Soviet machine works still paint large housings and cabinets by hand, in booths full of solvent mist. The work harms the painter, and the coat varies from shift to shift. These shops need a floor-mounted, jointed painting arm with six axes that carries a spray gun through a skilled painter's own strokes. He teaches it by taking hold of the arm and leading the gun once over the part. The arm then repeats the pass all shift.

The arm stands inside the booth, so nothing in it may ignite the mist, and overspray must not reach its joints. Its power unit and control cabinet may stand outside. The booth has a concrete floor and shop air at 6 bar. Paint and atomising air reach the gun at up to 6 bar. If the power fails or someone presses the stop, the arm must not fall on the painter beside it. The maker is a general machine works with a foundry, a sheet-metal shop and ordinary machine tools.

| Target | Value |
|---|---|
| Volume | 50 a year |
| Payload at the tool flange | 5 kg, centred 100 mm in front of it |
| Tool flange | ISO 9409-1-50-4-M6 |
| Reach, base's vertical axis to flange | at least 1.3 m |
| Sweep about that axis | at least 160° |
| Gun speed across a panel, at 1.3 m | at least 1.5 m/s |
| Gun tilt from the forearm's line, any way | at least 60° |
| Gun roll | at least ±90° |
| Repeatability at the flange | ±3 mm |
| Force to lead the arm by hand | at most 80 N |
| Standing area, without supply lines | at most 1.1 × 1.1 m |
| Mass with base | at most 300 kg |
| Electric circuits in the booth | intrinsically safe, Ex ia |
| Stop or loss of power | no part of the arm falls |

# The design

**What the arm has to hold up**

The worst load comes at full stretch. I choose a 600 mm lower link that leans up to 45° either way, and 855 mm from elbow to wrist. The flange sits 155 mm beyond the wrist. With the link fully forward and the arm level, the flange is 600 × sin 45° + 855 + 155 = 1,434 mm from the base's axis.

For the first sums I estimate 17 kg for the link, 9 kg for the upper arm, and 12 kg for forearm and wrist. With 5 kg of payload they pull about 310 N m at the shoulder and 165 N m at the elbow. At the wrist, 5 kg at 255 mm is 12.5 N m, and the wrist's own weight brings that to about 16.

**A drive that cannot spark and can be led by hand**

Electric motors would each need a flameproof housing in the mist, and the painter would have to turn their reducers backwards. Air cylinders are safe but bulky: at the shoulder, 310 N m on a 73 mm lever takes 4.2 kN, which at 6 bar means a bore of at least 95 mm. Air is also springy.

Oil at 63 bar gives 5.9 kN from a 40 mm bore, even on the side of its 20 mm rod. An oil cylinder can be led by hand once its two sides are joined, so each axis gets an air-piloted bypass valve, open only while the teacher holds an enabling switch. The pump stays outside. At full speed all six axes together take about 25 L/min, which sizes it.

**Turning the base**

A cylinder on a crank loses its lever toward ±90°. I use a rack with a piston at each end and a 40-tooth pinion of module 2.5. Half a turn takes π × 50 = 157 mm of stroke, and the torque stays at 1,257 mm² × 6.3 MPa × 50 mm = 396 N m. I estimate the stretched arm's inertia at 34 kg m², so it reaches working speed in about 0.15 s. At stall one tooth sees about 7,900 / (28 × 2.5 × 0.39) = 290 MPa, so rack and pinion are 42CrMo4 with induction-hardened teeth.

The hollow spindle runs in two 100 mm tapered roller bearings, centred 59 mm apart. The stretched arm loads each with about 310 / 0.059 = 5.3 kN. The pinion hangs below them, and its 8.4 kN push at stall puts 8.4 × 132 / 59 = 19 kN on the lower one. Together that is light beside a static rating of about 200 kN. The 56 mm bore takes every line up through the turret.

**Shoulder and elbow**

The shoulder cylinder pulls on a 100 mm crank: 594 N m in mid-travel, but only 436 with the link fully forward, where the lever shrinks to 73 mm. The elbow's 32/16 cylinder on an 80 mm crank falls from 304 N m to 194 at its weak end.

The arm should also nearly float while it is led. A counterweight 0.3 m behind the shoulder would weigh about 105 kg and break the mass limit. Two spring struts do the job instead. At those weak ends they add about 190 N m at the shoulder and 85 at the elbow, so the totals are about 630 against 310 and 280 against 165. The springs are silicon-chromium wire of 1,670 MPa, 9 and 8.5 mm thick. Shear reaches about 665 and 785 MPa (8FDK/πd³), so they must be shot-peened and preset for shift work. The shoulder's swings between about 55 and 665 MPa and the elbow's between about 490 and 785, and the fatigue life of both has still to be worked out.

The 16 mm pins through the link span 76 mm between its cheeks. At the shoulder's strongest push, 10 kN while it brakes at 80 bar, they bend at about 410 MPa. That calls for alloy steel.

**A wrist inside a rubber sleeve**

Pitch and yaw cross at one point. A 22/10 cylinder on a 34 mm crank drives pitch. Its lever drops to 11.4 mm at the end of travel, where its push still gives 27 N m against about 16.

A second push rod for yaw would keep only cos 70° = 0.34 of its lever when the wrist is fully pitched. Yaw and roll therefore get vane actuators of 50 mm bore, 30 mm hub and 24 mm length: 6.3 × 24 × (25² − 15²)/2 = 30 N m, and about 27 after friction. They share vane, shaft, shoe and covers, so each of those is made a hundred or more times a year.

**Structure and skin**

Fifty a year pays for patterns and rubber moulds, but not for die-casting dies. The fork and the hollow upper arm are sand castings in A356. The upper arm has 5 mm walls. Oil hoses and cables run through it; paint and air run on top, under its cover. The link is two 12.7 mm laser-cut aluminium cheeks welded to webs and a hub, with the elbow cylinder and strut between them. Box and drum are sheet steel, bent or rolled. Cylinder parts are turned. The arm's cover is vacuum-formed ABS under antistatic polyurethane paint.

Five moulded chloroprene bellows keep overspray off the shoulder, elbow, pitch and yaw joints. A lip seal guards the turret's bearings, and the tool mount's skirt covers the roll joint to within 1.5 mm. Mist can still enter that gap, so it needs a lip seal before release. Three aluminium hoops on the link carry the cuffs between them. I mould the bellows in the arm's resting bend. On the inside of the shoulder's and wrist's bends the folds are deeper, which gives them rubber for the opposite bend.

**Lines, valves and stopping**

Pressure and return run through three equal manifolds and a three-station one in the forearm. Oil hoses are braided PTFE, for their tight bends. Three passive junction boards gather resolver and valve leads into one trunk cable each, held by barriers to 12 V and 0.1 A.

Run air holds the main supply valve open. When the air is vented, all drives lose pressure, and lock valves shut the oil in at turret, shoulder and elbow. Their 80 bar reliefs brake the motion. Servo valves, resolvers, bearings, rod ends, most seals, hoses and the gun are bought.

**Putting it together**

Spindle, bearings, column and pinion are built onto the fork on the bench, and lowered into mesh as one cartridge. The column can shift 1 mm on the deck to set the backlash. Cylinders and struts are also built on the bench, and each strut holds its own spring captive. Then come drum, link, lever and upper arm, with the bellows and hoops in turn between them. The wrist follows, and its shell, bellows and cuff go on after it. For service the box comes off first; the two halves of the drum then come off singly and open the turret's valves and board.

**Against the brief**

- Payload: met by calculation at the weak end of shoulder, elbow and pitch, with estimated arm masses. Yaw has 27 N m against at most about 16, and the centred load does not turn the roll axis.
- Tool flange: met, to the standard.
- Reach: met, 1.43 m.
- Sweep: met, 180°. The oil cushions slow the last 7.5° at each end, both ways, which leaves 165° at full speed.
- Gun speed: met by calculation. The rack's 80 mm/s gives 1.6 rad/s, or 2.1 m/s at 1.3 m.
- Tilt and roll: met, 70° and ±105°.
- Repeatability: to be tested. The 0.1 mm of play in the rack's mesh alone is ±1.4 mm at the flange, and the resolver's mesh is drawn with as much. Together they nearly fill the ±3 mm, so both must be set closer before the test.
- Standing area: met, 980 × 960 mm.
- Mass: met, about 265 kg.
- Hand force: missed. I estimate up to 130 N with the upper arm within 42° of level. With the link folded back and the arm upright, about 165 N m stays unbalanced at the shoulder. A parallelogram would cure that, but it does not fit inside the bellows. Before release, oil must carry that weight: under pressure and with their bypass valves shut, the shoulder's and elbow's servo valves must follow an Ex ia force-sensing grip at the gun, on a cable of its own because the forearm's is full. Letting go of an enabling switch on that grip must vent the run air; a leading speed that is safe yet allows the painter's own stroke has to be worked out, and the force measured against 80 N.
- Ex ia: to be tested. The circuits drawn so far are laid out for it, but have no certificate yet; the force-sensing grip's is still to be designed.
- Ignition by static: not shown. The bellows are plain chloroprene; they need a conductive grade, earthed at the cuffs. It must also be tested in the shop's solvents, since chloroprene swells in aromatics and ketones.
- Stop: missed at the wrist, which has no lock valves and can sag. Before release each wrist servo valve needs one, which adds weight to the forearm and takes room that it does not yet have; sag past the vane seals must then be tested with 5 kg on the flange. To be tested at the three main axes, where lock valves shut the oil in.
- Volume: the processes suit 50 a year; not costed.

Two more weak spots remain. Once the wrist rises above about 30° down, its bellows lies on the pitch cylinder's rod end and will wear there until overspray gets in, so keeping it from the joints is missed at the wrist. Before release the bellows must be moulded wider to clear the rod end; the width has to be worked out over the whole range of pitch and yaw. And the arm must be anchored before it works: floor friction holds roughly 265 × 9.81 × 0.4 × 0.4 m = 416 N m, barely more than the turret's stall torque. The four lifting-eye holes take M16 anchors for this, once the eyes are out. The eyes' M20 nuts are out of reach under the standing plate, so they are welded to it; the anchors pass through them. None of the changes named here as due before release is in the model yet: it still has the narrower wrist bellows and plain rubber, and lacks the roll joint's seal, the wrist's lock valves and the force-sensing grip with its switch, cable and circuit.

design.py (build123d, millimetres) builds the pieces and their assembly, and ends with product, the parts list, where each made piece names the folder of its shop programs. Its other words: bodies: what moves as one, the first standing still; joins: how the copies of a body hold; joints: a tree, each at 0 in the pose drawn; loops: pins that close a linkage; couples: gears, screws, belts and cables; springs: their two ends; cables: drawn only; order: each copy with the way it comes from, and how far; show: about six seconds of the product at work; slings: cloth or cord fast to two bodies; bends: pressed aside as the other moves; yearly: how many are made in a year; spec: the ratings, loads, sizes and flows of such a product; drives: what moves each axis; tools: tool points with their payload; tolerances: datums, sizes and fits that matter, by piece. Part 1 of 5:

FILE: design.py
import math
from collections import namedtuple
from functools import cache

from build123d import *


# ---------------------------------------------------------------- axes and pose
HEADING, LEAN, RISE, DROOP = 44, 26, 11, 64  # turret from straight ahead, link back, arm up, wrist down
SWING, STROKE, BEND, ROLL = 90, 45, 70, 105  # half ranges: turret; shoulder and elbow; pitch and yaw; roll
SHOULDER_Z, LINK_L, ARM_OFFSET, ARM_L, FLANGE_X = 700, 600, 78, 855, 155
ELBOW_X, ELBOW_Z = -LINK_L * math.sin(math.radians(LEAN)), SHOULDER_Z + LINK_L * math.cos(math.radians(LEAN))

# ---------------------------------------------------------------- stock and standard sizes
SHEET, STRIP, PANEL_T, PLATE, THICK, DECK_T = 1.9, 4.76, 9.53, 12.7, 15.88, 19.05
PITCH = {3: 0.5, 4: 0.7, 5: 0.8, 6: 1, 8: 1.25, 10: 1.5, 12: 1.75, 16: 2, 20: 2.5}
CLEAR = {3: 3.4, 4: 4.5, 5: 5.5, 6: 6.6, 8: 9, 10: 11, 16: 17.5}
CAP_HEAD = {3: (5.5, 2.5), 4: (7, 3), 5: (8.5, 4), 6: (10, 5), 8: (13, 6), 10: (16, 8), 16: (24, 14), 20: (30, 17)}  # head, key
PORT, SMALL_PORT, CARTRIDGE = (12, 1.5), (8, 1), (14, 1.5)  # oil ports to ISO 9974-1, and the bypass valve's thread
SLIP, RUN, ROD_PLAY = 0.03, 0.06, 0.05  # taken off the shaft, or added to what is pressed in
TIGHT, PUSH, DRIVE = 0.024, 0.012, 0.04  # on roller bearings' seats, and half on ball bearings'; off a joint's pin; on a driving square or hub
RESOLVER_SHAFT, RESOLVER_FLAT, RESOLVER_COLLAR, RESOLVER_PILOT, ROTOR_L = 8 - SLIP, 3.6, 11, (37, 1.2), 12
CUP_FIT, DIAMOND_STEP = 0.04, 2  # R6 for a drawn cup in light alloy; what a diamond pin's shank is thicker than its head
LEAD_IN = 0.5
EDGE_BREAK, LABEL_BREAK = 0.4, 0.3  # on cut edges that a hand meets
POINT = math.tan(math.radians(20)) / 2  # height of a drill's point for each mm of its diameter

# ---------------------------------------------------------------- floor plate and box
FLOOR_W, FLOOR_D, EYE_AT = 980, 960, 410
RAIL_W, RAIL_H, RAIL_WALL, RAIL_INSET, RAIL_INNER = 40, 20, 3, 6, 115
RAIL_X, RAIL_Y = (FLOOR_W - RAIL_W) / 2 - RAIL_INSET, (FLOOR_D - RAIL_W) / 2 - RAIL_INSET
FLOOR_TOP = RAIL_H + THICK
BOX_W, BOX_FRONT, BOX_REAR, BOX_Z, BOX_TOP, BOX_R, BOX_SEAM, BOX_HOLE = 430, 238, 267, 38, 310, 10, 0.3, 346
BOX_WINDOW = (230, 140, 135)  # width, height and level of the opening for the connectors
LUG_X, LUG_Y = 187, 14  # cover screws, reached before the rear half goes on

# ---------------------------------------------------------------- frame and axis 1
FOOT_W, FOOT_FRONT, FOOT_TOP = 400, 232, FLOOR_TOP + PLATE
FOOT_BOLTS = [(x, 14 + y) for x in (-157, 157) for y in (-225, 225)]
FOOT_DOWELS = [(-170, -160), (170, 190)]
WALL_X, WALL_Y, WALL_TOP, DECK_Z = 105, 140, 200, 145
PANEL_Y, PANEL_W, PANEL_TOP = BOX_REAR - SHEET, 280, 222
PANEL_UNIONS = [(-90, 180), (-45, 180), (-50, 90), (-5, 90)]  # pressure, return, paint, air
PANEL_SOCKETS, PANEL_EARTH = [(5, 180), (45, 180), (85, 180)], (85, 90)
PANEL_SCREWS = [(x, z) for x in (-127, 127) for z in (85, 200)]
PANEL_PILOTS = [(-70, 128), (-25, 128)]  # run air and teach air
STOP_VALVE_T, STOP_VALVE_SCREWS, STOP_VALVE_PILOT = 42, [(-103, 159), (-32, 159)], (-68, 204)
HOSE_ENDS = [(-260, 780, 20), (-40, 800, 175), (-240, 720, 20), (-45, 845, 175)]  # on the floor, with the way each points
COLUMN_D, COLUMN_Z, COLUMN_TOP, COLUMN_FLANGE, LOWER_BEARING_Z, UPPER_BEARING_Z = 160, 163, 263, 12, 191, 225
DECK_TABS, DECK_TAB_W, DECK_TAB_L, DRIVER_HOLE = (-102, 102), 30, 6, 14
SLEW_BEARING, SLEW_SEAL = (100, 140, 25), (115, 140, 12)  # 32920, DIN 3760
SPINDLE_Z, SPINDLE_BORE, TABLE_Z, SPINDLE_FLANGE, REGISTER_D = 81.5, 56, 280, 16, 140
MODULE, PINION_TEETH, GEAR_TEETH, BACKLASH = 2.5, 40, 24, 0.05
PINION_Z, PINION_W, PINION_BORE, PINION_HUB, PINION_L = 90, 30, 75, 92, 52
KEY, KEY_SEAT = (20, 8, 50), 5.4  # DIN 6885-3, the low pattern for hollow shafts
GEAR_WAY, GEAR_Z, GEAR_W = 225, 96, 12
GEAR_PLATE_SCREWS, GEAR_PLATE_TOP = [(-70, -144), (-43, -144)], FOOT_TOP + STRIP
RACK_X, RACK_Z, RACK_D, RACK_L, RACK_GAPS, RACK_SEAL = 62, 105, 40, 262, 27, 124
PINION_R = MODULE * PINION_TEETH / 2
BLOCK_X, BLOCK_Y, BLOCK_H = 32, 62, 76
BLOCK_SCREWS = [(y, z) for y in (-30, 30) for z in (-24, 24)]
BLOCK_DOWELS, GREASE_Z = [(-45, 0), (45, 0)], 19
BARREL_Y, BARREL_L, BARREL_FLANGE, RACK_BUFFER_T = 40, 173, 10, 3

# ---------------------------------------------------------------- turret
DRUM_D, DRUM_TOP, DRUM_SCREW_Z = 342, 614, 288
COLLAR_D, COLLAR_Z, COLLAR_TOP, COLLAR_SCREW_Z = 349, 589, 626, 603
LABEL_ARC, LABEL_H, LABEL_T, LABEL_Z, LABEL_WAY = 58, 22, 0.76, 597, -4
DRUM_SEAMS, DRUM_ARC, DRUM_SCREW_WAYS = (60, 240), 179.9, range(30, 360, 60)
COLLAR_SCREW_WAYS, CLINCH_HOLE = [seam + a for seam in DRUM_SEAMS for a in (10, 70, 150)], 5.4
TABLE_T, TABLE_BOSS = 16, 23  # the fork and all that it carries
FORK_IN, FORK_OUT, FORK_ROOT, FORK_FOOT, FORK_HEAD = 55, 84, 95, 70, 52
FORK_WINDOW, FORK_WINDOWS = (64, 52, 20), ((1, 350), (-1, 350), (1, 560))  # width, height, radius; side, level
ANCHOR_X, ANCHOR_Z, STOP_DROP = 88, 322, 72
SHOULDER_BEARING, SHOULDER_BEARING_Y, SHIM = (40, 68, 19), 82, 0.5  # 32008; the shims are chosen to leave no play
DRAFT = math.tan(math.radians(1.1))

# ---------------------------------------------------------------- lower link
CHEEK_Y = 38
CHEEK_OUT = CHEEK_Y + PLATE
SHOULDER_CRANK, SHOULDER_SPRING_PIN, ELBOW_CRANK, ELBOW_SPRING_PIN, LEVER_NOSE = -100, (77, 24), -80, (52, -7), 71
ELBOW_ANCHOR, ELBOW_SPRING_ANCHOR = (-20, 268), (42, 178)
WEB_L, WEBS = 260, ((84, 115, 0), (-33, 110, -8.5))  # foot of each web, and its lean
ELBOW_BEARING, ELBOW_STOP_DROP = (30, 55, 13), 48.5  # 6006
PIN_D, EYE_W, LEVER_W, LINER = 16, 21, 60, 2  # an eye is bored wider by its ISO 3547 bush
LINK_CLIPS, FORK_CLIP, SIDE_CLIP, CLIP_T = [(-23, 212), (0, 500)], (35, 490), (616, 45), 1.5  # the screws of the hose and cable clips
SPRING_SEAT, SPRING_PLATE, SPRING_BORE, GUIDE_L, PLUNGER_L = 30, 100, 46, 190, 262
PLUNGER_HEAD, GLAND_THREAD, GLAND_L, GLAND_COLLAR = 8, 33, 26, 7
Spring = namedtuple("Spring", "wire coils free")
SHOULDER_SPRING, ELBOW_SPRING = Spring(9, 17, 332), Spring(8.5, 22, 445)  # they carry the arm while it is led by hand
SPRING_GRADE = "EN 10270-2 TDSiCr, 1670 MPa"  # oil-tempered silicon-chromium wire

# ---------------------------------------------------------------- bellows: forward, height, tilt back and root radius of each station
RUBBER, CREST_WALL, CUFF, FLANK, ROOT_LAND, FOLD_WALL, HIGHEST_CREST = 2, 3.4, 7.9, 9.5, 1.1, 1.4, 9
SHOULDER_FLANK, WRIST_FLANK = 12, 13.5  # of the folds on the inside of these two bends
BAND_W, BAND_SQUEEZE, BEAD = 7, 0.3, 0.3  # a band sinks into the rubber, which a bead on the neck keeps from sliding out
KNEE_X, KNEE_NECK, KNEE_SEAT, KNEE_TOP = 9, 16, 27, 31
COLLAR_RING = (0, COLLAR_TOP, 0, 147)
HOOP_RINGS = [(-29, 784, 37, 137), (-104, 965, 63, 131), (-206, 1091, 40, 123)]
KNEE_RING = (ELBOW_X + KNEE_X, ELBOW_Z + KNEE_SEAT, 0, 120)
Bellows = namedtuple("Bellows", "stations folds flanks land crest", defaults=[(0, 0), 0, None])
SHOULDER_BELLOWS = Bellows((COLLAR_RING, (-5, 708, 17, 145), HOOP_RINGS[0]), 14, (SHOULDER_FLANK, FLANK), ROOT_LAND)
LOWER_BELLOWS = Bellows((HOOP_RINGS[0], (-66, 874, 50, 137), HOOP_RINGS[1]), 18)
UPPER_BELLOWS = Bellows((HOOP_RINGS[1], (-158, 1026, 53, 126), HOOP_RINGS[2]), 13)
ELBOW_BELLOWS = Bellows((HOOP_RINGS[2], (-245, 1175, 19, 123), KNEE_RING), 13, (FLANK, FLANK))
HOOP_WALL, HOOP_ARM, HOOP_GRIP = 7, 18, 30

# ---------------------------------------------------------------- upper arm, measured along the forearm's axis
ARM_REAR, ARM_FRONT, ARM_WALL, BULKHEAD, ARM_FLANGE = 60, 566, 5, 16, 14
ARM_ROWS = [(ARM_REAR, 104, 52), (140, 83, 28), (230, 74, 12), (340, 74, 4), (450, 78, 3), (ARM_FRONT, 83, 3)]  # keel and flat flank under the axis
ARM_DECK, ARM_FULLNESS, ARM_HALF, ARM_TAPER = 60, 0.65, 109, 0.038
ARM_PORTS, ARM_PORT_D, ARM_BORE = (-68, 68), 44, 70  # hose ways
KNEE_BOLT_R, KNEE_FLOOR, KNEE_FEED = 110, 10, 5  # the floor over the knee rim: thickness at its front screw, and taper
LEVER_SCREWS = [(y, z) for y in (-18, 18) for z in (-18, 22)]
LEVER_DOWELS, LEVER_POST = [(-18, 2), (18, 2)], 25
COVER_T, COVER_KNEE, COVER_STEP, COVER_EDGE, COVER_HIGH, COVER_FALL = 3, 15, 82, -16, 107, 0.039
COVER_SCREW_XS = (110, 320, 520)

# ---------------------------------------------------------------- forearm
DISH_T, DISH_D, DISH_FLANGE, DISH_H, DISH_RIM = 10, 186, 20, 26, 212
SHELL_T, SHELL_X = 1.52, 775
SHELL_ROWS = [(775, 85), (773.6, 89), (768, 92.6), (750, 98.5), (725, 104.5), (700, 108.8), (675, 111.5),
              (650, 113), (630, 113), (612, 111.3), (600, 108.5), (593, 106.3), (587, 106.3)]  # inner radius
RIM_BORE, RIM_D, RIM_T = 150, 186, 6
RIM_SCREW_ZS = (-70, 70)
RING_R, RING_ARC, RING_TUBE, RING_WALL, TAB_R, TAB_WAYS = 123, 359.8, 12, 1.5, 100, (60, 180, 300)
SIDE_Y = 31  # inner faces of the wrist's side plates
SIDE_OUT, SIDE_MID = SIDE_Y + PLATE, SIDE_Y + PLATE / 2
SIDE_SCREW_ZS = (-48, 48)
NIPPLE_X, NIPPLE_Y, HOSE_BLOCK_Z, HOSE_BLOCK_TOP, HOSE_PORT_Z = 645, 19, 62, 101, 81
HOSE_BLOCK_SCREWS = [(NIPPLE_X - 8, 68), (NIPPLE_X + 8, 68)]
PITCH_CRANK, PITCH_ANCHOR, PITCH_Y, CRANK_Y, CRANK_T = 34, (623, -13), 62, 44.2, 8
CRANK_SQUARE, CRANK_BOSS, CRANK_PIN, BALL_W, NEEDLE_Y = 18, 2, 10, 9, 30.2

# ---------------------------------------------------------------- wrist and tool
VANE_BORE, VANE_HUB, VANE_LAND, VANE_L, VANE_T, SHOE_W = 50, 30, 24, 24, 8, 14
SHOE_PINS, SEAL_W, SEAL_DEPTH, SEAL_SQUEEZE, HUB_SEAL_T = [(-19.5, -4.2), (-19.5, 4.2)], 2.5, 1.8, 0.3, 2
BLADE_L = VANE_L - 2 * RUN  # vane and shoe; their seals bridge the end play
STOP_R, STOP_D, STOP_OUT, OVERRUN = 24, 6, 4.5, 2  # yaw and roll meet their stop pins this many degrees past their ranges
BODY_W, BODY_L, LID_L, LID_GRIP, LID_SEAT, SQUARE, SQUARE_Z = 58, 34, 18, 7.5, 7, 15, 30.5
LID_SCREWS = [(x, y) for x in (-22, 22) for y in (-22, 22)]
VANE_END = VANE_L / 2 + LID_L
VANE_BEARING, NEEDLE_BEARING, THRUST_T, VANE_SHIM = (20, 37, 9), (25, 37, 12), 1.9, 0.3  # 71904; HK 3012 with its inner ring
RING_FACE = VANE_L / 2 + LID_SEAT + VANE_BEARING[2]
YOKE_T, YOKE_W, YOKE_SCREW_YS = 12, 34, (-9, 9)
FLANGE_T, FLANGE_RECESS, HUB_WASHER, HUB_BOSS = 16, 6.5, (8.4, 24, 2), 26
HUB_GRIP = FLANGE_T - FLANGE_RECESS
ROLL_X = FLANGE_X - FLANGE_T - SQUARE_Z
CUFF_D, CUFF_BODY, CUFF_X, ROLL_PORT_R, ROLL_PORT_WAYS = 99, 103, 68, 38, (160, 200)
MOUNT_D, MOUNT_T, MOUNT_SKIRT, MOUNT_LIP = 104, 5, 28, 9
HAND_RING_D, HAND_RING_W, HAND_RING_T, HAND_RING_X, SPOKE_WAYS = 184, 22, 4, 148, (100, 180, 260)
BAR_W, BAR_H, BAR_L, BAR_Y, BAR_SCREW_XS = 16, 42, 146, 31, (-9, 9)
GUN_X, GUN_UP, GUN_SCREW_XS, GUN_PORT, GUN_PORT_Y, GUN_CROSS, NOZZLE_X = 215, 8, (296,), 358, 70, 44, 410
WRIST_RINGS = ((0, SHELL_X + SHELL_T + RIM_T - ARM_L, 0, 88.5), (-23, -11, 28, 80),
               (-(CUFF_X + CUFF) * math.sin(math.radians(DROOP)), (CUFF_X + CUFF) * math.cos(math.radians(DROOP)), DROOP, CUFF_D / 2 + RUBBER))
WRIST_BELLOWS = Bellows(WRIST_RINGS, 12, (WRIST_FLANK, FLANK), ROOT_LAND, 3.5)

# ---------------------------------------------------------------- valves and boards
MANIFOLD = (72, 46, 60)
GALLERY_Y, GALLERY_Z, BYPASS_X, BYPASS_Z = 11, -21, 4, -36
MANIFOLD_SCREWS = [(-26, -42), (26, -42)]
VALVE_SCREWS, VALVE_PORTS = [(x, y) for x in (-21.45, 21.45) for y in (-17.1, 17.1)], 15.9  # ISO 10372 size 02
SMALL_VALVE_SCREWS, SMALL_VALVE_PORTS = [(x, y) for x in (-11.9, 11.9) for y in (-13.1, 13.1)], 12.2  # ISO 10372 size 01
VALVE_H, LOCK_H, SMALL_VALVE_H = 26, 20, 18
BASE_MANIFOLD_AT, FORK_MANIFOLD_Z = (20, 210), 450
BANK_L, BANK_H, BANK_X, BANK_TOP, STATIONS = 120, 49, 700, 18, (-40, 0, 40)
BANK_PORT, BANK_GALLERY_Z, BANK_BYPASS_Z, RETURN_LEAN = 8, -15, -28, 4
BANK_SCREWS = [(-20, -7), (50, -7)]
BOARD_W, BOARD_H, BOARD_T, BOARD_LIFT = 80, 60, 1.6, 8
BOARD_HOLES = [(x, y) for x in (-35, 35) for y in (-25, 25)]
BOARD_PLUGS = {"trunk": (0, 10), **{f"{name} {k}": at for k in (1, 2, 3) for name, at in (
    ("resolver", (20 * k - 40, 22)), ("servo", (32, 25 - 11 * k)))}}
RESOLVER_LEADS = (300, 300, 150, 210, 90)  # the way each lead leaves its stator
BASE_BOARD_AT, FORK_BOARD_Z, ARM_BOARD_AT = (95, 110), 565, (655, 34)


def polar(radius, angle):
    return radius * math.cos(math.radians(angle)), radius * math.sin(math.radians(angle))


def circle_of(diameter, count, start=0):
    return [polar(diameter / 2, start + 360 * k / count) for k in range(count)]


def turn2(point, angle):
    (c, s), (x, y) = polar(1, angle), point[:2]
    return (x * c - y * s, x * s + y * c, *point[2:])


FORK_BOLTS, COLUMN_BOLTS, BARREL_BOLTS = circle_of(180, 8, 22.5), circle_of(186, 12, 15), circle_of(63, 4, 45)
ARM_BOLTS = [(z, side * y) for z, y in ((18, 72), (-56, 52)) for side in (-1, 1)]
SHOULDER_CAP_BOLTS, ELBOW_CAP_BOLTS, RESOLVER_BOLTS = circle_of(84, 4, 45), circle_of(68, 4, 45), circle_of(45, 3)
FLANGE_BOLTS, FLANGE_PIN = circle_of(50, 4, 45), (25, 0)  # ISO 9409-1-50-4-M6
DRIVER_WAYS = circle_of(186, 2)  # through table and spindle; the turret is turned to bring one over each column screw
KNEE_BOLTS = [polar(KNEE_BOLT_R, a) for a in (-40, 0, 40)]
GEAR_AT = polar(MODULE * (PINION_TEETH + GEAR_TEETH) / 2, GEAR_WAY)
GEAR_RESOLVER_BOLTS = circle_of(26, 3)
HOOP_CENTRES = [turn2((x, z - SHOULDER_Z), -LEAN) for x, z, _, _ in HOOP_RINGS]

# ---------------------------------------------------------------- cylinders
# thread: on the tube; eye: pin to the cap's back; floor: thickness that holds the port; closed: pin to pin, fully in;
# gaps: on the diameter of the spear and the boss that throttle the oil at the ends of a stroke; port_turn: from the pin's axis to the ports
Ram = namedtuple("Ram", "bore rod thread outside port pin eye_w eye floor guide piston piston_thread tip stroke closed gaps port_turn")
Gaps = namedtuple("Gaps", "spear boss")
SHOULDER_RAM = Ram(40, 20, 48, 58, PORT, PIN_D, EYE_W, 18, 18, 11, 14, 12, 16, 150, 303.5, Gaps(0.12, 0.07), 0)
ELBOW_RAM = Ram(32, 16, 39, 50, PORT, PIN_D, EYE_W, 18, 18, 11, 14, 12, 16, 120, 274, Gaps(0.1, 0.06), 0)
WRIST_RAM = Ram(22, 10, 30, 38, SMALL_PORT, 10, 12, 14, 14, 10, 14, 8, 10, 64.5, 199.8, Gaps(0.2, 0.2), -90)
ROD_END = {16: (64, 38, 15, 22, 24), 10: (43, 29, 7.5, 15, 15)}  # PHS 16 and SI 10 E: length, head, its width, shank, thread used
RECESS, NOSE, FINE, LOCK_RING_T = 20, 8, 1.5, 6
TUBE_SEAL, SOCKET_THREAD = 3.8, 10.5  # from a socket's floor to the middle of its O-ring, and to its thread

# ---------------------------------------------------------------- frames of the links
UP, DOWN, LEFT, RIGHT, AHEAD, BACK = (0, 0, 1), (0, 0, -1), (0, 1, 0), (0, -1, 0), (1, 0, 0), (-1, 0, 0)


def on(point, way=UP, x=None):
    """A place at point whose z looks along way."""
    return Plane(origin=point, z_dir=way, x_dir=x or (UP if abs(way[0]) > 1e-9 else AHEAD)).location


def radial(radius, angle, z):
    return Rot(0, 0, angle) * on((radius, 0, z), AHEAD)


def spots(points, z=0, way=UP):
    return [on((x, y, z), way) for x, y in points]


def side_spots(points, y):
    return [on((x, y, z), LEFT if y > 0 else RIGHT) for x, z in points]


def strut(frame, foot, head, y=0):
    """The place of a cylinder or spring strut between two pins, and its length."""
    dx, dz = head[0] - foot[0], head[1] - foot[1]
    return frame * Pos(foot[0], y, foot[1]) * Rot(0, math.degrees(math.atan2(dx, dz)), 0), math.hypot(dx, dz)


def ring_place(ring):
    return Pos(ring[0], 0, ring[1]) * Rot(0, -ring[2], 0)


def crank(radius, angle, x, z):
    dx, dz = polar(radius, angle)
    return x + dx, z + dz


FLIP = Rot(180, 0, 0)
SPINDLE = Rot(0, 0, HEADING + 180)
TURRET = Rot(0, 0, HEADING - 90)
SHOULDER = TURRET * Pos(0, 0, SHOULDER_Z)
LINK = SHOULDER * Rot(0, -LEAN, 0)
LINK_HEAD = LINK * Pos(0, 0, LINK_L)
KNEE = TURRET * Pos(ELBOW_X, 0, ELBOW_Z)
ELBOW = KNEE * Rot(0, -RISE, 0)
ARM = ELBOW * Pos(0, 0, ARM_OFFSET)
FOREARM = ARM * on((0, 0, 0), AHEAD)  # z along the arm, x up
WRIST = ARM * Pos(ARM_L, 0, 0)
GIMBAL = WRIST * Rot(0, DROOP, 0)
TOOL = GIMBAL * on((0, 0, 0), AHEAD)  # z along the tool, x along the yaw axis
KNEE_FACE = Pos(0, 0, -ARM_OFFSET) * Rot(0, RISE, 0) * Pos(KNEE_X, 0, KNEE_TOP)  # top of the knee rim, on the upper arm


# ================================================================ features
ON_FLOOR = (Align.CENTER, Align.CENTER, Align.MIN)
HANGING = (Align.CENTER, Align.CENTER, Align.MAX)


def outline(corners, plane=Plane.XY):
    """A sketch through corners (x, y) or (x, y, radius)."""
    with BuildSketch(plane) as sketch:
        Polygon(*[c[:2] for c in corners], align=None)
        for x, y, radius in (c for c in corners if len(c) > 2):
            fillet(sketch.vertices().sort_by_distance((x, y, 0))[0], radius)
    return sketch.sketch


def window(x0, x1, y0, y1, radius, plane=Plane.XY):
    return outline([(x0, y0, radius), (x1, y0, radius), (x1, y1, radius), (x0, y1, radius)], plane)


def half_section(*corners):
    """The section of a round piece through corners (diameter, z) or (diameter, z, chamfer)."""
    points = [Vector(c[0] / 2, c[1]) for c in corners]
    path = []
    for k, (corner, point) in enumerate(zip(corners, points)):
        beside = (points[k - 1], points[(k + 1) % len(points)])
        path += [point + (p - point).normalized() * corner[2] for p in beside] if len(corner) > 2 else [point]
    return outline([(p.X, p.Y) for p in path], Plane.XZ)


def groove(face, root, start, width):
    """Corners of a groove in a half section; width is negative where the section runs down."""
    return (face, start), (root, start), (root, start + width), (face, start + width)


def bead(neck, tip, way):
    """Corners of the bead at the tip of a bellows' neck, from the tip inward."""
    return (neck + 2 * BEAD, tip, 0.5), (neck + 2 * BEAD, tip + way * 1.5), (neck, tip + way * 1.5)


def sink(places, *corners):
    """Cuts a round form at each place."""
    with BuildPart() as cutter:
        revolve(half_section(*corners), Axis.Z)
    with Locations(*places):
        add(cutter.part, mode=Mode.SUBTRACT)


def holes(places, d, depth):
    sink(places, (0, 0), (d, 0), (d, -depth), (0, -depth - POINT * d))


def counterbores(places, d, depth):
    sink(places, (0, 0), (d, 0), (d, -depth), (0, -depth))


def countersinks(places, size, depth):
    head, d = 2.24 * size, CLEAR[size]
    sink(places, (0, 1), (head + 2, 1), (d, (d - head) / 2), (d, -depth), (0, -depth))


def lead_ins(places, d):
    sink(places, (0, 0), (d + 2 * LEAD_IN, 0), (d - 2 * LEAD_IN, -2 * LEAD_IN), (0, -2 * LEAD_IN))


def tapped(places, size, depth, pitch=None):
    """Blind threads, drilled three pitches deeper."""
    pitch = pitch or PITCH[size]
    core, floor = round(size - pitch + 0.01, 1), depth + 3 * pitch
    sink(places, (0, 0), (size, 0), (size, -depth), (core, -depth), (core, -floor), (0, -floor - POINT * core))


def ports(places, port):
    tapped(places, port[0], port[0] - 0.5, port[1])


def hexagon(across, z0, z1, mode=Mode.ADD):
    extrude(outline(circle_of(across / math.cos(math.radians(30)), 6), Plane.XY.offset(z0)), z1 - z0, mode=mode)


def block(x0, x1, y0, y1, z0, z1, mode=Mode.ADD):
    with Locations(((x0 + x1) / 2, (y0 + y1) / 2, (z0 + z1) / 2)):
        Box(abs(x1 - x0), abs(y1 - y0), abs(z1 - z0), mode=mode)


def bosses(places, d, height):
    with Locations(*places):
        Cylinder(d / 2, height, align=ON_FLOOR)


def square_end(place, across, length):
    """Leaves the driving square on a shaft's end; its hub is pressed on, and has no play."""
    with BuildSketch(Plane(place)) as waste:
        Circle(across)
        Rectangle(across + DRIVE, across + DRIVE, mode=Mode.SUBTRACT)
    extrude(waste.sketch, length, mode=Mode.SUBTRACT)


def rotor_seat(face):
    """The stub for a resolver's rotor, on a shoulder 1 mm above the stator's face: a flat clocks the rotor, and a screw holds it."""
    end = 1 + ROTOR_L - 0.5
    with BuildPart() as stub:
        revolve(half_section((0, 1), (RESOLVER_SHAFT, 1), (RESOLVER_SHAFT, end, 0.3), (0, end)), Axis.Z)
        block(RESOLVER_FLAT, RESOLVER_SHAFT, -RESOLVER_SHAFT, RESOLVER_SHAFT, 1, end, Mode.SUBTRACT)
    with Locations(face):
        add(stub.part)
    tapped([face * Pos(0, 0, end)], 5, 9)


def gear_outline(teeth):
    """Involute teeth at 20 degrees, the first along x."""
    pitch = MODULE * teeth / 2
    base, root, tip = pitch * math.cos(math.radians(20)), pitch - 1.25 * MODULE, pitch + MODULE
    roll = lambda r: math.degrees(math.tan(a := math.acos(min(base / r, 1))) - a)
    half = lambda r: 90 / teeth - math.degrees(BACKLASH / 2 / pitch) + roll(pitch) - roll(r)
    start = max(base, root)
    radii = [start + (tip - start) * f for f in (0, 0.15, 0.4, 0.7, 1)]
    with BuildSketch() as sketch:
        with BuildLine():
            for mid in (360 * k / teeth for k in range(teeth)):
                for side in (-1, 1):
                    Spline(*[polar(r, mid + side * half(r)) for r in radii])
                    if root < base:
                        Line(polar(root, mid + side * half(root)), polar(base, mid + side * half(base)))
                ThreePointArc(*[polar(tip, mid + side * half(tip)) for side in (-1, 0, 1)])
                ThreePointArc(polar(root, mid + half(root)), polar(root, mid + 180 / teeth), polar(root, mid + 360 / teeth - half(root)))
        make_face()
    return sketch.sketch


def sleeve(bore, outside, length, edge=0.3):
    with BuildPart() as part:
        revolve(half_section(*[(d, z, edge) if edge else (d, z) for d, z in ((bore, 0), (outside, 0), (outside, length), (bore, length))]), Axis.Z)
    return part.part


# ================================================================ floor plate and box
def make_floor_plate():
    """On site the lifting eyes come out, and their holes take four M16 floor anchors."""
    with BuildPart() as part:
        extrude(window(-FLOOR_W / 2, FLOOR_W / 2, -FLOOR_D / 2, FLOOR_D / 2, 12), THICK)
        chamfer(part.faces().filter_by(Axis.Z).edges(), EDGE_BREAK)
        holes(spots(FOOT_BOLTS, THICK), 16, THICK)
        holes(spots(FOOT_DOWELS[:1], THICK), 10, THICK)
        holes(spots(FOOT_DOWELS[1:], THICK), 10 + DIAMOND_STEP, 11)
        holes(spots([(x, y) for x in (-EYE_AT, EYE_AT) for y in (-EYE_AT, EYE_AT)], THICK), 20, THICK)
    return part.part


def rail(length):
    with BuildPart() as part:
        with BuildSketch(Plane.YZ):
            RectangleRounded(RAIL_W, RAIL_H, RAIL_WALL + 1)
            RectangleRounded(RAIL_W - 2 * RAIL_WALL, RAIL_H - 2 * RAIL_WALL, 1, mode=Mode.SUBTRACT)
        extrude(amount=length / 2, both=True)
    return part.part


def make_edge_rail():
    with BuildPart() as part:
        add(rail(2 * RAIL_X + RAIL_W))
        chamfer(part.faces().filter_by(Axis.X).edges(), EDGE_BREAK)
    return part.part


def make_cross_rail():
    return rail(2 * RAIL_Y - RAIL_W)


def box_plan(depth, inset=0):
    half, radius = BOX_W / 2 - inset, BOX_R - inset
    return outline([(half, BOX_SEAM), (half, depth - inset, radius), (-half, depth - inset, radius), (-half, BOX_SEAM)])


def box_wall(depth):
    """Its top edge stays square for the lid's weld."""
    with BuildPart() as part:
        extrude(box_plan(depth), BOX_TOP - SHEET - BOX_Z)
        extrude(box_plan(depth, SHEET), BOX_TOP, mode=Mode.SUBTRACT)
        seams = part.edges().group_by(Axis.Y)[0]
        chamfer([*seams.filter_by(Axis.Z), *(part.edges().group_by(Axis.Z)[0] - seams)], EDGE_BREAK)
    return part.part


def make_front_box_wall():
    return box_wall(BOX_FRONT)


def make_rear_box_wall():
    width, height, level = BOX_WINDOW
    with BuildPart() as part:
        add(box_wall(BOX_REAR))
        extrude(window(-width / 2, width / 2, level - BOX_Z - height / 2, level - BOX_Z + height / 2, 10, Plane.XZ), -BOX_REAR, mode=Mode.SUBTRACT)
        chamfer(part.faces().sort_by(Axis.Y)[-1].inner_wires().edges(), EDGE_BREAK)
        holes(side_spots([(x, z - BOX_Z) for x, z in PANEL_SCREWS], BOX_REAR), 7, SHEET)
    return part.part


def box_lid(depth):
    with BuildPart() as part:
        extrude(box_plan(depth), SHEET)
        Hole(BOX_HOLE / 2)
        chamfer(part.edges().group_by(Axis.Z)[-1], EDGE_BREAK)
    return part.part


def make_front_box_lid():
    return box_lid(BOX_FRONT)


def make_rear_box_lid():
    return box_lid(BOX_REAR)


def make_box_lug():
    """Welded into the front half; its nose guides the rear half."""
    edge = BOX_W / 2 - SHEET - LUG_X
    with BuildPart() as part:
        extrude(outline([(-12, -60, 4), (edge, -60), (edge, -LUG_Y - 2), (edge - 2, 12, 3), (-12, 12, 4)]), STRIP)
        Hole(3.5)
    return part.part


# ================================================================ frame and axis 1
def make_frame_foot():
    with BuildPart() as part:
        extrude(window(-FOOT_W / 2, FOOT_W / 2, -FOOT_FRONT, PANEL_Y - 0.5, 12), PLATE)
        # The lines lie in this opening, and the rack's block comes up through it.
        extrude(outline([(-45, -32, 20), (8, -32, 8), (8, -72, 8), (WALL_X - 1, -72, 8), (WALL_X - 1, 240, 8), (-45, 240, 20)]),
                PLATE, mode=Mode.SUBTRACT)
        extrude(window(-110, 110, -195, -160, 15), PLATE, mode=Mode.SUBTRACT)
        holes(spots(FOOT_BOLTS, PLATE), CLEAR[16], PLATE)
        holes(spots(FOOT_DOWELS, PLATE), 10.02, PLATE)
        holes(spots([(-LUG_X, LUG_Y), (LUG_X, LUG_Y), *GEAR_PLATE_SCREWS], PLATE), 6, PLATE)
    return part.part


def make_resolver_plate():
    """Slides on the frame's foot to set the resolver gear's backlash; its screws lie clear of the deck."""
    (left, front), (right, _) = GEAR_PLATE_SCREWS
    with BuildPart() as part:
        with BuildSketch():
            add(window(left - 11, right + 11, front - 12, GEAR_AT[1] + 23, 6))
            with Locations(*GEAR_PLATE_SCREWS):
                SlotCenterToCenter(4, CLEAR[6], rotation=90, mode=Mode.SUBTRACT)
        extrude(amount=STRIP)
        countersinks([Pos(*GEAR_AT) * p for p in spots(GEAR_RESOLVER_BOLTS, 0, DOWN)], 4, STRIP)
    return part.part


def deck_slots():
    """The deck's tabs stand in these, which sets its height and level for welding."""
    for x in DECK_TABS:
        block(x - DECK_TAB_W / 2 - 0.15, x + DECK_TAB_W / 2 + 0.15, DECK_Z, DECK_Z + DECK_T + 0.3, 0, PLATE, Mode.SUBTRACT)


def make_rack_wall():
    """Drawn flat: x runs to the robot's rear, y is the height above the floor."""
    with BuildPart() as part:
        extrude(outline([(-WALL_Y, FOOT_TOP), (WALL_Y, FOOT_TOP), (WALL_Y, WALL_TOP - 20, 8), (-WALL_Y, WALL_TOP - 20, 8)]), PLATE)
        holes([Pos(0, RACK_Z) * p for p in spots(BLOCK_SCREWS, PLATE)], CLEAR[10], PLATE)
        holes([Pos(0, RACK_Z) * p for p in spots(BLOCK_DOWELS, PLATE)], 8.02, PLATE)
        holes([Pos(*BASE_BOARD_AT) * p for p in spots(BOARD_HOLES, PLATE)], 3, PLATE)
        holes(spots([(0, RACK_Z + GREASE_Z)], PLATE), 6, PLATE)
        deck_slots()
    return part.part


def make_valve_wall():
    with BuildPart() as part:
        extrude(outline([(-WALL_Y, FOOT_TOP), (WALL_Y, FOOT_TOP), (WALL_Y, WALL_TOP - 26, 8), (64, WALL_TOP - 26, 8),
                         (64, WALL_TOP, 8), (-WALL_Y, WALL_TOP, 8)]), PLATE)
        extrude(window(-90, 90, 68, 125, 20), PLATE, mode=Mode.SUBTRACT)
        holes([Pos(*BASE_MANIFOLD_AT) * p for p in spots(MANIFOLD_SCREWS, PLATE)], 6, PLATE)
        deck_slots()
    return part.part


DECK_SEAT = 208


def make_frame_deck():
    """The column's seat is faced after welding, square to the rack's wall."""
    with BuildPart() as part:
        Box(2 * WALL_X, 2 * WALL_Y - 20, DECK_T, align=ON_FLOOR)
        with Locations(*[(0, y) for y in DECK_TABS]):
            Box(2 * (WALL_X + DECK_TAB_L), DECK_TAB_W, DECK_T, align=ON_FLOOR)
        Hole(SLEW_BEARING[1] / 2)
        counterbores([Pos(0, 0, DECK_T)], DECK_SEAT, DECK_Z + DECK_T - COLUMN_Z)
        holes(spots(COLUMN_BOLTS, DECK_T), 8, DECK_T)
    return part.part


def make_bearing_column():
    """Built up with the spindle on the bench, where the lock nut stands clear of it. Its wide bolt holes let it shift 1 mm
    on the deck, which sets the pinion's mesh with the rack."""
    seat, top = SLEW_BEARING[1] - TIGHT, COLUMN_TOP - COLUMN_Z
    low, high = LOWER_BEARING_Z - COLUMN_Z, UPPER_BEARING_Z - COLUMN_Z
    with BuildPart() as part:
        revolve(half_section((seat, 0, 1), (206, 0, 1), (206, COLUMN_FLANGE, 1), (COLUMN_D, COLUMN_FLANGE),
                             (COLUMN_D, top, 1), (seat, top, 1), (seat, high), (131, high), (131, low), (seat, low)), Axis.Z)
        holes(spots(COLUMN_BOLTS, COLUMN_FLANGE), 10, COLUMN_FLANGE)
    return part.part


SPINDLE_THREAD = (143 - TABLE_Z, 164 - TABLE_Z)


def make_spindle():
    """Its origin lies in the face that carries the fork."""
    seat, shoulder, under = SLEW_BEARING[0], UPPER_BEARING_Z + SLEW_BEARING[2] - TABLE_Z, -SPINDLE_FLANGE
    end, pinion, hub = SPINDLE_Z - TABLE_Z, PINION_Z - TABLE_Z, PINION_BORE + DRIVE
    with BuildPart() as part:
        revolve(half_section(
            (SPINDLE_BORE, end, 2), (hub, end, 0.5), *groove(hub, 72, pinion - 2.65, 2.65),  # DIN 471 groove
            (hub, pinion + PINION_L), (86, pinion + PINION_L), (86, SPINDLE_THREAD[0]), (seat, SPINDLE_THREAD[0], 1.5),
            *groove(seat, 97, SPINDLE_THREAD[1], 5)[:3], (seat + TIGHT, SPINDLE_THREAD[1] + 5), (seat + TIGHT, shoulder),
            (115, shoulder, 1), (115, under), (205, under, 1), (205, 0, 1),
            (REGISTER_D - 2 * RUN, 0), (REGISTER_D - 2 * RUN, 5, 1), (SPINDLE_BORE, 5, 2)), Axis.Z)
        holes(spots(FORK_BOLTS), CLEAR[10], SPINDLE_FLANGE)
        holes(spots([turn2(p, 90) for p in DRIVER_WAYS]), DRIVER_HOLE, SPINDLE_FLANGE)
        with BuildSketch(Plane(on((PINION_BORE / 2 - KEY_SEAT, 0, pinion + PINION_L / 2), AHEAD))):
            SlotOverall(KEY[2], KEY[0])
        extrude(amount=KEY_SEAT + 1, mode=Mode.SUBTRACT)
    return part.part


PINION_KEYWAY = PINION_BORE / 2 + 2.7


def make_pinion():
    """Shrunk on the spindle and keyed; its teeth are hardened, and the keyway lies under those that never meet the rack."""
    with BuildPart() as part:
        extrude(gear_outline(PINION_TEETH), PINION_W)
        Cylinder(PINION_HUB / 2, PINION_L, align=ON_FLOOR)
        sink([Pos()], (0, 0), (PINION_BORE + 1, 0), (PINION_BORE, 0.5), (PINION_BORE, PINION_L - 0.5), (PINION_BORE + 1, PINION_L), (0, PINION_L))
        block(0, PINION_KEYWAY, -KEY[0] / 2, KEY[0] / 2, 0, PINION_L, Mode.SUBTRACT)
    return part.part


def make_resolver_gear():
    with BuildPart() as part:
        extrude(gear_outline(GEAR_TEETH), GEAR_W)
        Cylinder(10, GEAR_W + 10, align=ON_FLOOR)
        Hole(4)
        holes([radial(10, 0, GEAR_W + 5)], 4, 8)
    return part.part


RACK_PITCH_X, RACK_FLAT = PINION_R - RACK_X, 114


def rack_blank():
    d, end, root = RACK_D - RUN, RACK_L / 2, RACK_D - 4.2
    spear, tip = cushion(SHOULDER_RAM)[0] - SHOULDER_RAM.gaps.spear, end + RACK_BUFFER_T + cushion(SHOULDER_RAM)[1]
    with BuildPart() as part:
        revolve(half_section((0, -tip), (spear, -tip, 0.5), (spear, -end), (d, -end, 1), *groove(d, root, -RACK_SEAL - 1.6, 3.2),
                             *groove(d, root, RACK_SEAL - 1.6, 3.2), (d, end, 1), (spear, end), (spear, tip, 0.5), (0, tip)), Axis.Z)
        block(-RACK_D, RACK_PITCH_X - MODULE, -RACK_D, RACK_D, -RACK_FLAT, RACK_FLAT, Mode.SUBTRACT)
    return part.part


def make_piston_rack():
    """A round rack with hardened teeth, and at each end a piston and the spear that cushions it in the cap."""
    half = lambda depth: (math.pi * MODULE / 2 + BACKLASH) / 2 - depth * math.tan(math.radians(20))
    top, root = -MODULE - 1, 1.25 * MODULE
    with BuildPart() as part:
        add(rack_blank())
        with BuildSketch(Plane.XZ), Locations((RACK_PITCH_X, 0)), GridLocations(0, math.pi * MODULE, 1, RACK_GAPS):
            Polygon((top, -half(top)), (root, -half(root)), (root, half(root)), (top, half(top)), align=None)
        extrude(amount=RACK_D, both=True, mode=Mode.SUBTRACT)
    return part.part


def make_rack_block():
    """Its origin lies on the rack's axis, level with the pinion."""
    back = WALL_X - RACK_X
    with BuildPart() as part:
        block(BLOCK_X - RACK_X, back, -BLOCK_Y, BLOCK_Y, -BLOCK_H / 2, BLOCK_H / 2)
        with Locations((-RACK_X, 0, 0)):
            Cylinder(PINION_R + 4, BLOCK_H, mode=Mode.SUBTRACT)
        Cylinder(RACK_D / 2, 2 * BLOCK_Y, rotation=(90, 0, 0), mode=Mode.SUBTRACT)
        for y in (-BLOCK_Y, BLOCK_Y):
            counterbores(side_spots([(0, 0)], y), 48, BLOCK_Y - BARREL_Y + 0.5)
            tapped(side_spots(BARREL_BOLTS, y), 6, 12)
        tapped([on((back, y, z), AHEAD) for y, z in BLOCK_SCREWS], 10, 18)
        holes([on((back, *BLOCK_DOWELS[0]), AHEAD)], 8, 14)
        holes([on((back, *BLOCK_DOWELS[1]), AHEAD)], 8 + DIAMOND_STEP, 13)
        holes([on((back, 0, GREASE_Z), AHEAD)], 5, WALL_X - PINION_R)  # leads grease to the rack's back and the mesh
    return part.part


def tube_end(ram, z, way):
    """Corners of a tube's threaded end, from its face inward: a nose that centres it and runs through the O-ring, the thread and its relief."""
    nose = ram.thread - 3 - SLIP
    return [(ram.bore, z, 0.5), (nose, z, 0.7), (nose, z + way * NOSE),
            (ram.thread, z + way * NOSE, 1), *groove(ram.thread, ram.thread - 2.3, z + way * (RECESS + LOCK_RING_T + 1), way * 4)]


def make_rack_barrel():
    seat, d = BLOCK_Y - BARREL_Y, SHOULDER_RAM.thread
    with BuildPart() as part:
        revolve(half_section((RACK_D, 0, 1), (d - SLIP, 0, 0.5), (d - SLIP, seat), (76, seat, 0.5),
                             (76, seat + BARREL_FLANGE, 0.5), (d, seat + BARREL_FLANGE),
                             *tube_end(SHOULDER_RAM, BARREL_L, -1)[::-1]), Axis.Z)
        holes(spots(BARREL_BOLTS, seat + BARREL_FLANGE), CLEAR[6], BARREL_FLANGE)
    return part.part


def socket(ram, floor, way):
    """Corners of the recess that takes a tube's end, from outside to its floor: thread, relief, and a plain bore with the O-ring's groove."""
    mouth, relief, bore = floor + way * RECESS, floor + way * SOCKET_THREAD, ram.thread - 3
    return [(ram.outside, mouth, 0.5), (ram.thread, mouth), (ram.thread, relief), (ram.thread + 0.2, relief), (ram.thread + 0.2, relief - way * 3),
            (bore, relief - way * 3), *groove(bore, bore + 3.2, floor + way * (TUBE_SEAL + 1.3), -way * 2.65), (bore, floor)]


def cushion(ram):
    """The bore in a cap that the spear closes, and the length over which it does."""
    return 0.75 * ram.piston_thread, ram.floor / 2 - 2


def port_place(ram, z):
    return on((0, ram.outside / 2 - 2, z), LEFT)


def cap_port(ram, floor):
    """The port beside a closed end, drilled through to the bore."""
    turn = Rot(0, 0, ram.port_turn)
    place = turn * port_place(ram, floor - ram.floor / 2)
    with Locations(turn):
        block(-ram.outside, ram.outside, ram.outside / 2 - 2, ram.outside, floor - ram.floor, floor + RECESS, Mode.SUBTRACT)
    ports([place], ram.port)
    holes([place], 4, ram.outside / 2 - 2)
    holes([Pos(0, 0, floor)], cushion(ram)[0], ram.floor / 2 + 2)


def make_rack_cap():
    ram = SHOULDER_RAM
    with BuildPart() as part:
        revolve(half_section((0, 0), (ram.outside, 0, 1), *socket(ram, ram.floor, 1), (0, ram.floor)), Axis.Z)
        cap_port(ram, ram.floor)
    return part.part


def make_connector_panel():
    """Drawn flat, seen from inside: y is the height above the floor."""
    with BuildPart() as part:
        extrude(outline([(-PANEL_W / 2, FOOT_TOP), (PANEL_W / 2, FOOT_TOP), (PANEL_W / 2, PANEL_TOP, 8), (-PANEL_W / 2, PANEL_TOP, 8)]), PANEL_T)
        holes(spots(PANEL_UNIONS, PANEL_T), 18, PANEL_T)
        holes(spots(PANEL_SOCKETS, PANEL_T), 20, PANEL_T)
        holes(spots(PANEL_PILOTS, PANEL_T), PORT[0], PANEL_T)
        holes(spots([*PANEL_SCREWS, *STOP_VALVE_SCREWS, PANEL_EARTH], PANEL_T), 6, PANEL_T)
    return part.part


MANIFOLD_PORTS = ([on((x * MANIFOLD[0] / 2, y, GALLERY_Z), (x, 0, 0)) for x in (-1, 1) for y in (GALLERY_Y, -GALLERY_Y)]
                  + spots([(-GALLERY_Y, 0), (GALLERY_Y, 0)], -MANIFOLD[2], DOWN))  # P and T at each end, then A and B
MANIFOLD_BYPASS = on((BYPASS_X, MANIFOLD[1] / 2, BYPASS_Z), LEFT)
CAVITY_STEP, CAVITY_NOSE, CAVITY_LINK, CAVITY_WAYS = 14, 7, 4.7, (23, 31)


def bypass_cavities(places, angle, length):
    """The valve's nose seals in a bore that meets one working line and the return; a slanted drilling leads from the step to the other line."""
    slant = Pos(-CAVITY_LINK, 0, -CAVITY_STEP) * Rot(0, angle, 0) * Pos(0, 0, 3)
    tapped(places, CARTRIDGE[0], CAVITY_STEP - 3 * CARTRIDGE[1], CARTRIDGE[1])
    holes(places, CAVITY_NOSE, CAVITY_WAYS[1] + 2)
    holes([place * slant for place in places], 3, length)


def make_manifold():
    """Pressure and return run through it; the bypass valve joins A, B and the return for teaching."""
    length, width, height = MANIFOLD
    with BuildPart() as part:
        Box(length, width, height, align=HANGING)
        ports(MANIFOLD_PORTS, PORT)
        holes(MANIFOLD_PORTS[:2], 7, length)
        holes(spots([(0, VALVE_PORTS / 2)]), 4.5, -GALLERY_Z)
        holes(spots([(0, -VALVE_PORTS / 2)]), 4.5, 3 - BYPASS_Z)
        holes(spots(circle_of(VALVE_PORTS, 2)), 4.5, height - 12)
        bypass_cavities([MANIFOLD_BYPASS], 33, 15)
        tapped(spots(VALVE_SCREWS), 5, 10.5)
        holes(side_spots(MANIFOLD_SCREWS, width / 2), CLEAR[6], width)
    return part.part


def make_junction_board():
    with BuildPart() as part:
        Box(BOARD_W, BOARD_H, BOARD_T, align=ON_FLOOR)
        with Locations(*BOARD_HOLES):
            Hole(1.6)
    return part.part


# ================================================================ turret
FORK_H = SHOULDER_Z - TABLE_Z
TABLE_D = DRUM_D - 2 * SHEET - 0.1

def fork_casting(stock=0):
    """Turntable, two tapering cheeks and the lugs for cylinder and strut, with stock under and round the table."""
    top, anchor = FORK_H + FORK_HEAD + 1, ANCHOR_Z - TABLE_Z
    flank = math.degrees(math.asin((FORK_FOOT - FORK_HEAD) / (FORK_H - TABLE_T)))
    with BuildPart() as cheek:
        with BuildSketch(Plane.XZ):
            with BuildLine():
                head = CenterArc((0, FORK_H), FORK_HEAD, flank, 180 - 2 * flank)
                Polyline(head @ 1, (-FORK_FOOT, TABLE_T), (FORK_FOOT, TABLE_T), head @ 0)
            make_face()
        extrude(amount=-2 * FORK_ROOT)
        extrude(outline([(FORK_IN - 14, TABLE_T), (FORK_ROOT + 14, TABLE_T),
                         (FORK_ROOT, TABLE_BOSS + 7, 12), (FORK_ROOT - DRAFT * (top - TABLE_BOSS), top),
                         (FORK_IN + DRAFT * (top - TABLE_BOSS), top), (FORK_IN, TABLE_BOSS + 7, 12)], Plane.YZ),
                FORK_ROOT, both=True, mode=Mode.INTERSECT)
    with BuildPart() as lug:
        with BuildSketch(Plane.XZ):
            with BuildLine():
                head = CenterArc((0, anchor), 17, 10, 160)
                Polyline(head @ 1, (-22, TABLE_T), (22, TABLE_T), head @ 0)
            make_face()
        extrude(amount=-LEVER_W)
        inner, outer, lean = EYE_W / 2 + 0.5, LEVER_W / 2, DRAFT * 50
        extrude(outline([(inner, TABLE_T), (outer, TABLE_T), (outer - lean, TABLE_T + 50), (inner + lean, TABLE_T + 50)], Plane.YZ),
                30, both=True, mode=Mode.INTERSECT)
    with BuildPart() as part:
        revolve(half_section((0, -stock), (TABLE_D + 2.4 * stock, -stock), (TABLE_D + 2 * stock, TABLE_T),
                             (270, TABLE_T), (256, TABLE_BOSS), (0, TABLE_BOSS)), Axis.Z)
        with PolarLocations(0, 2):
            add(cheek.part)
            with Locations((-ANCHOR_X, 0), (ANCHOR_X, 0)):
                add(lug.part)
    return part.part


FORK_FACE_Z = 100  # the cheeks are faced from here up


def make_fork():
    with BuildPart() as part:
        add(fork_casting())
        counterbores([on((0, 0, 0), DOWN)], REGISTER_D, 6)
        counterbores([on((0, 0, 0), DOWN)], SPINDLE_BORE + 4, TABLE_BOSS)
        tapped(spots(FORK_BOLTS, 0, DOWN), 10, 16.3)
        counterbores(spots(DRIVER_WAYS, 0, DOWN), DRIVER_HOLE, TABLE_BOSS)
        tapped([radial(TABLE_D / 2, a, DRUM_SCREW_Z - TABLE_Z) for a in DRUM_SCREW_WAYS], 5, 12)
        for side in (-1, 1):
            face = side * FORK_OUT
            block(-FORK_ROOT, FORK_ROOT, face, 2 * face, FORK_FACE_Z, 2 * FORK_H, Mode.SUBTRACT)
            tapped(side_spots([(x, FORK_H + z) for x, z in SHOULDER_CAP_BOLTS], face), 6, 12)
            tapped(side_spots([(x, FORK_MANIFOLD_Z - TABLE_Z + z) for x, z in MANIFOLD_SCREWS], face), 6, 16)
        for side, level in FORK_WINDOWS:
            with BuildSketch(Plane.XZ), Locations((0, level - TABLE_Z)):
                RectangleRounded(*FORK_WINDOW)
            extrude(amount=-side * 2 * FORK_OUT, mode=Mode.SUBTRACT)
        tapped(side_spots([(x, FORK_BOARD_Z - TABLE_Z + z) for x, z in BOARD_HOLES], -FORK_OUT), 3, 8)
        tapped(side_spots([(FORK_CLIP[0], FORK_CLIP[1] - TABLE_Z)], -FORK_OUT), 5, 11)
        holes(side_spots([(0, FORK_H)], FORK_OUT), SHOULDER_BEARING[1] - TIGHT, 2 * FORK_OUT)
        lead_ins(side_spots([(0, FORK_H)], FORK_OUT) + side_spots([(0, FORK_H)], -FORK_OUT), SHOULDER_BEARING[1])
        holes(side_spots([(0, FORK_H - STOP_DROP)], FORK_OUT), PIN_D, 2 * FORK_OUT)
        holes(side_spots([(x, ANCHOR_Z - TABLE_Z) for x in (-ANCHOR_X, ANCHOR_X)], LEVER_W / 2), PIN_D, LEVER_W)
    return part.part


def make_drum_half():
    """With the box off, either half comes off by itself, and opens the turret's valves and board."""
    bore, top, seam = DRUM_D - 2 * SHEET, DRUM_TOP - TABLE_Z, DRUM_SEAMS[0]
    with BuildPart() as part:
        revolve(half_section((bore, 0), (DRUM_D, 0), (DRUM_D, top), (bore, top)), Axis.Z, DRUM_ARC)
        chamfer(part.edges().filter_by(Axis.Z), EDGE_BREAK)
        for ways, level, d in ((DRUM_SCREW_WAYS, DRUM_SCREW_Z, 6), (COLLAR_SCREW_WAYS, COLLAR_SCREW_Z, CLINCH_HOLE)):
            holes([radial(DRUM_D / 2, a - seam, level - TABLE_Z) for a in ways if 0 < a - seam < DRUM_ARC], d, 5)
    return part.part


def make_collar():
    top, seat, neck = COLLAR_TOP - COLLAR_Z, DRUM_TOP - COLLAR_Z, 2 * (COLLAR_RING[3] - RUBBER)
    with BuildPart() as part:
        revolve(half_section((DRUM_D + 0.2, 0, 0.8), (COLLAR_D, 0, 0.8), (COLLAR_D, top, 3),
                             (neck, top), (neck, top + CUFF, 0.8), (neck - 10, top + CUFF, 0.8),
                             (neck - 10, seat, 0.8), (DRUM_D + 0.2, seat)), Axis.Z)
        countersinks([radial(COLLAR_D / 2, a, COLLAR_SCREW_Z - COLLAR_Z) for a in COLLAR_SCREW_WAYS], 4, 5)
    return part.part


def make_name_plate():
    with BuildPart() as part:
        revolve(half_section((COLLAR_D, 0), (COLLAR_D + 2 * LABEL_T, 0), (COLLAR_D + 2 * LABEL_T, LABEL_H), (COLLAR_D, LABEL_H)), Axis.Z, LABEL_ARC)
        chamfer(part.faces().sort_by(SortBy.AREA)[-1].edges(), LABEL_BREAK)
    return part.part


CAP_T, CAP_RECESS, PIN_HEAD, END_WASHER_T = 10, 4, 3, 5


def joint_cap(outside, bore, spigot, bolts, size):
    """Its spigot centres it in the bearing's bore, and sets the outer ring; a recess in its outer face centres the resolver."""
    d, (pilot, depth) = bore - RUN, RESOLVER_PILOT
    with BuildPart() as part:
        revolve(half_section((14, CAP_RECESS), (bore - 6, CAP_RECESS), (bore - 6, -spigot), (d, -spigot, 0.3), (d, 0), (outside, 0),
                             (outside, CAP_T, 1), (pilot, CAP_T, 0.3), (pilot, CAP_T - depth - 0.3), (14, CAP_T - depth - 0.3)), Axis.Z)
        holes(spots(bolts, CAP_T), CLEAR[size], CAP_T)
        holes(spots(RESOLVER_BOLTS, CAP_T), 3, CAP_T - CAP_RECESS)
    return part.part


def make_shoulder_cap():
    return joint_cap(98, SHOULDER_BEARING[1], FORK_OUT - SHOULDER_BEARING_Y - SHIM, SHOULDER_CAP_BOLTS, 6)


def joint_pin(bore, half, face):
    """Pushed in by hand up to its head; an end washer then clamps both inner rings to the hub. A set screw on its flat clocks it."""
    d, end = bore - PUSH, 0.5 - half
    with BuildPart() as part:
        revolve(half_section((0, end), (d, end, 1), *groove(d, bore - 0.6, half - 2, 2)[:3], (bore + 7, half), (bore + 7, half + PIN_HEAD, 0.5),
                             (RESOLVER_COLLAR, half + PIN_HEAD), (RESOLVER_COLLAR, face + 1), (0, face + 1)), Axis.Z)
        rotor_seat(Pos(0, 0, face))
        block(bore / 2 - 1.5, bore, -bore, bore, -7, 7, Mode.SUBTRACT)
        tapped([on((0, 0, end), DOWN)], 6, 14)
    return part.part
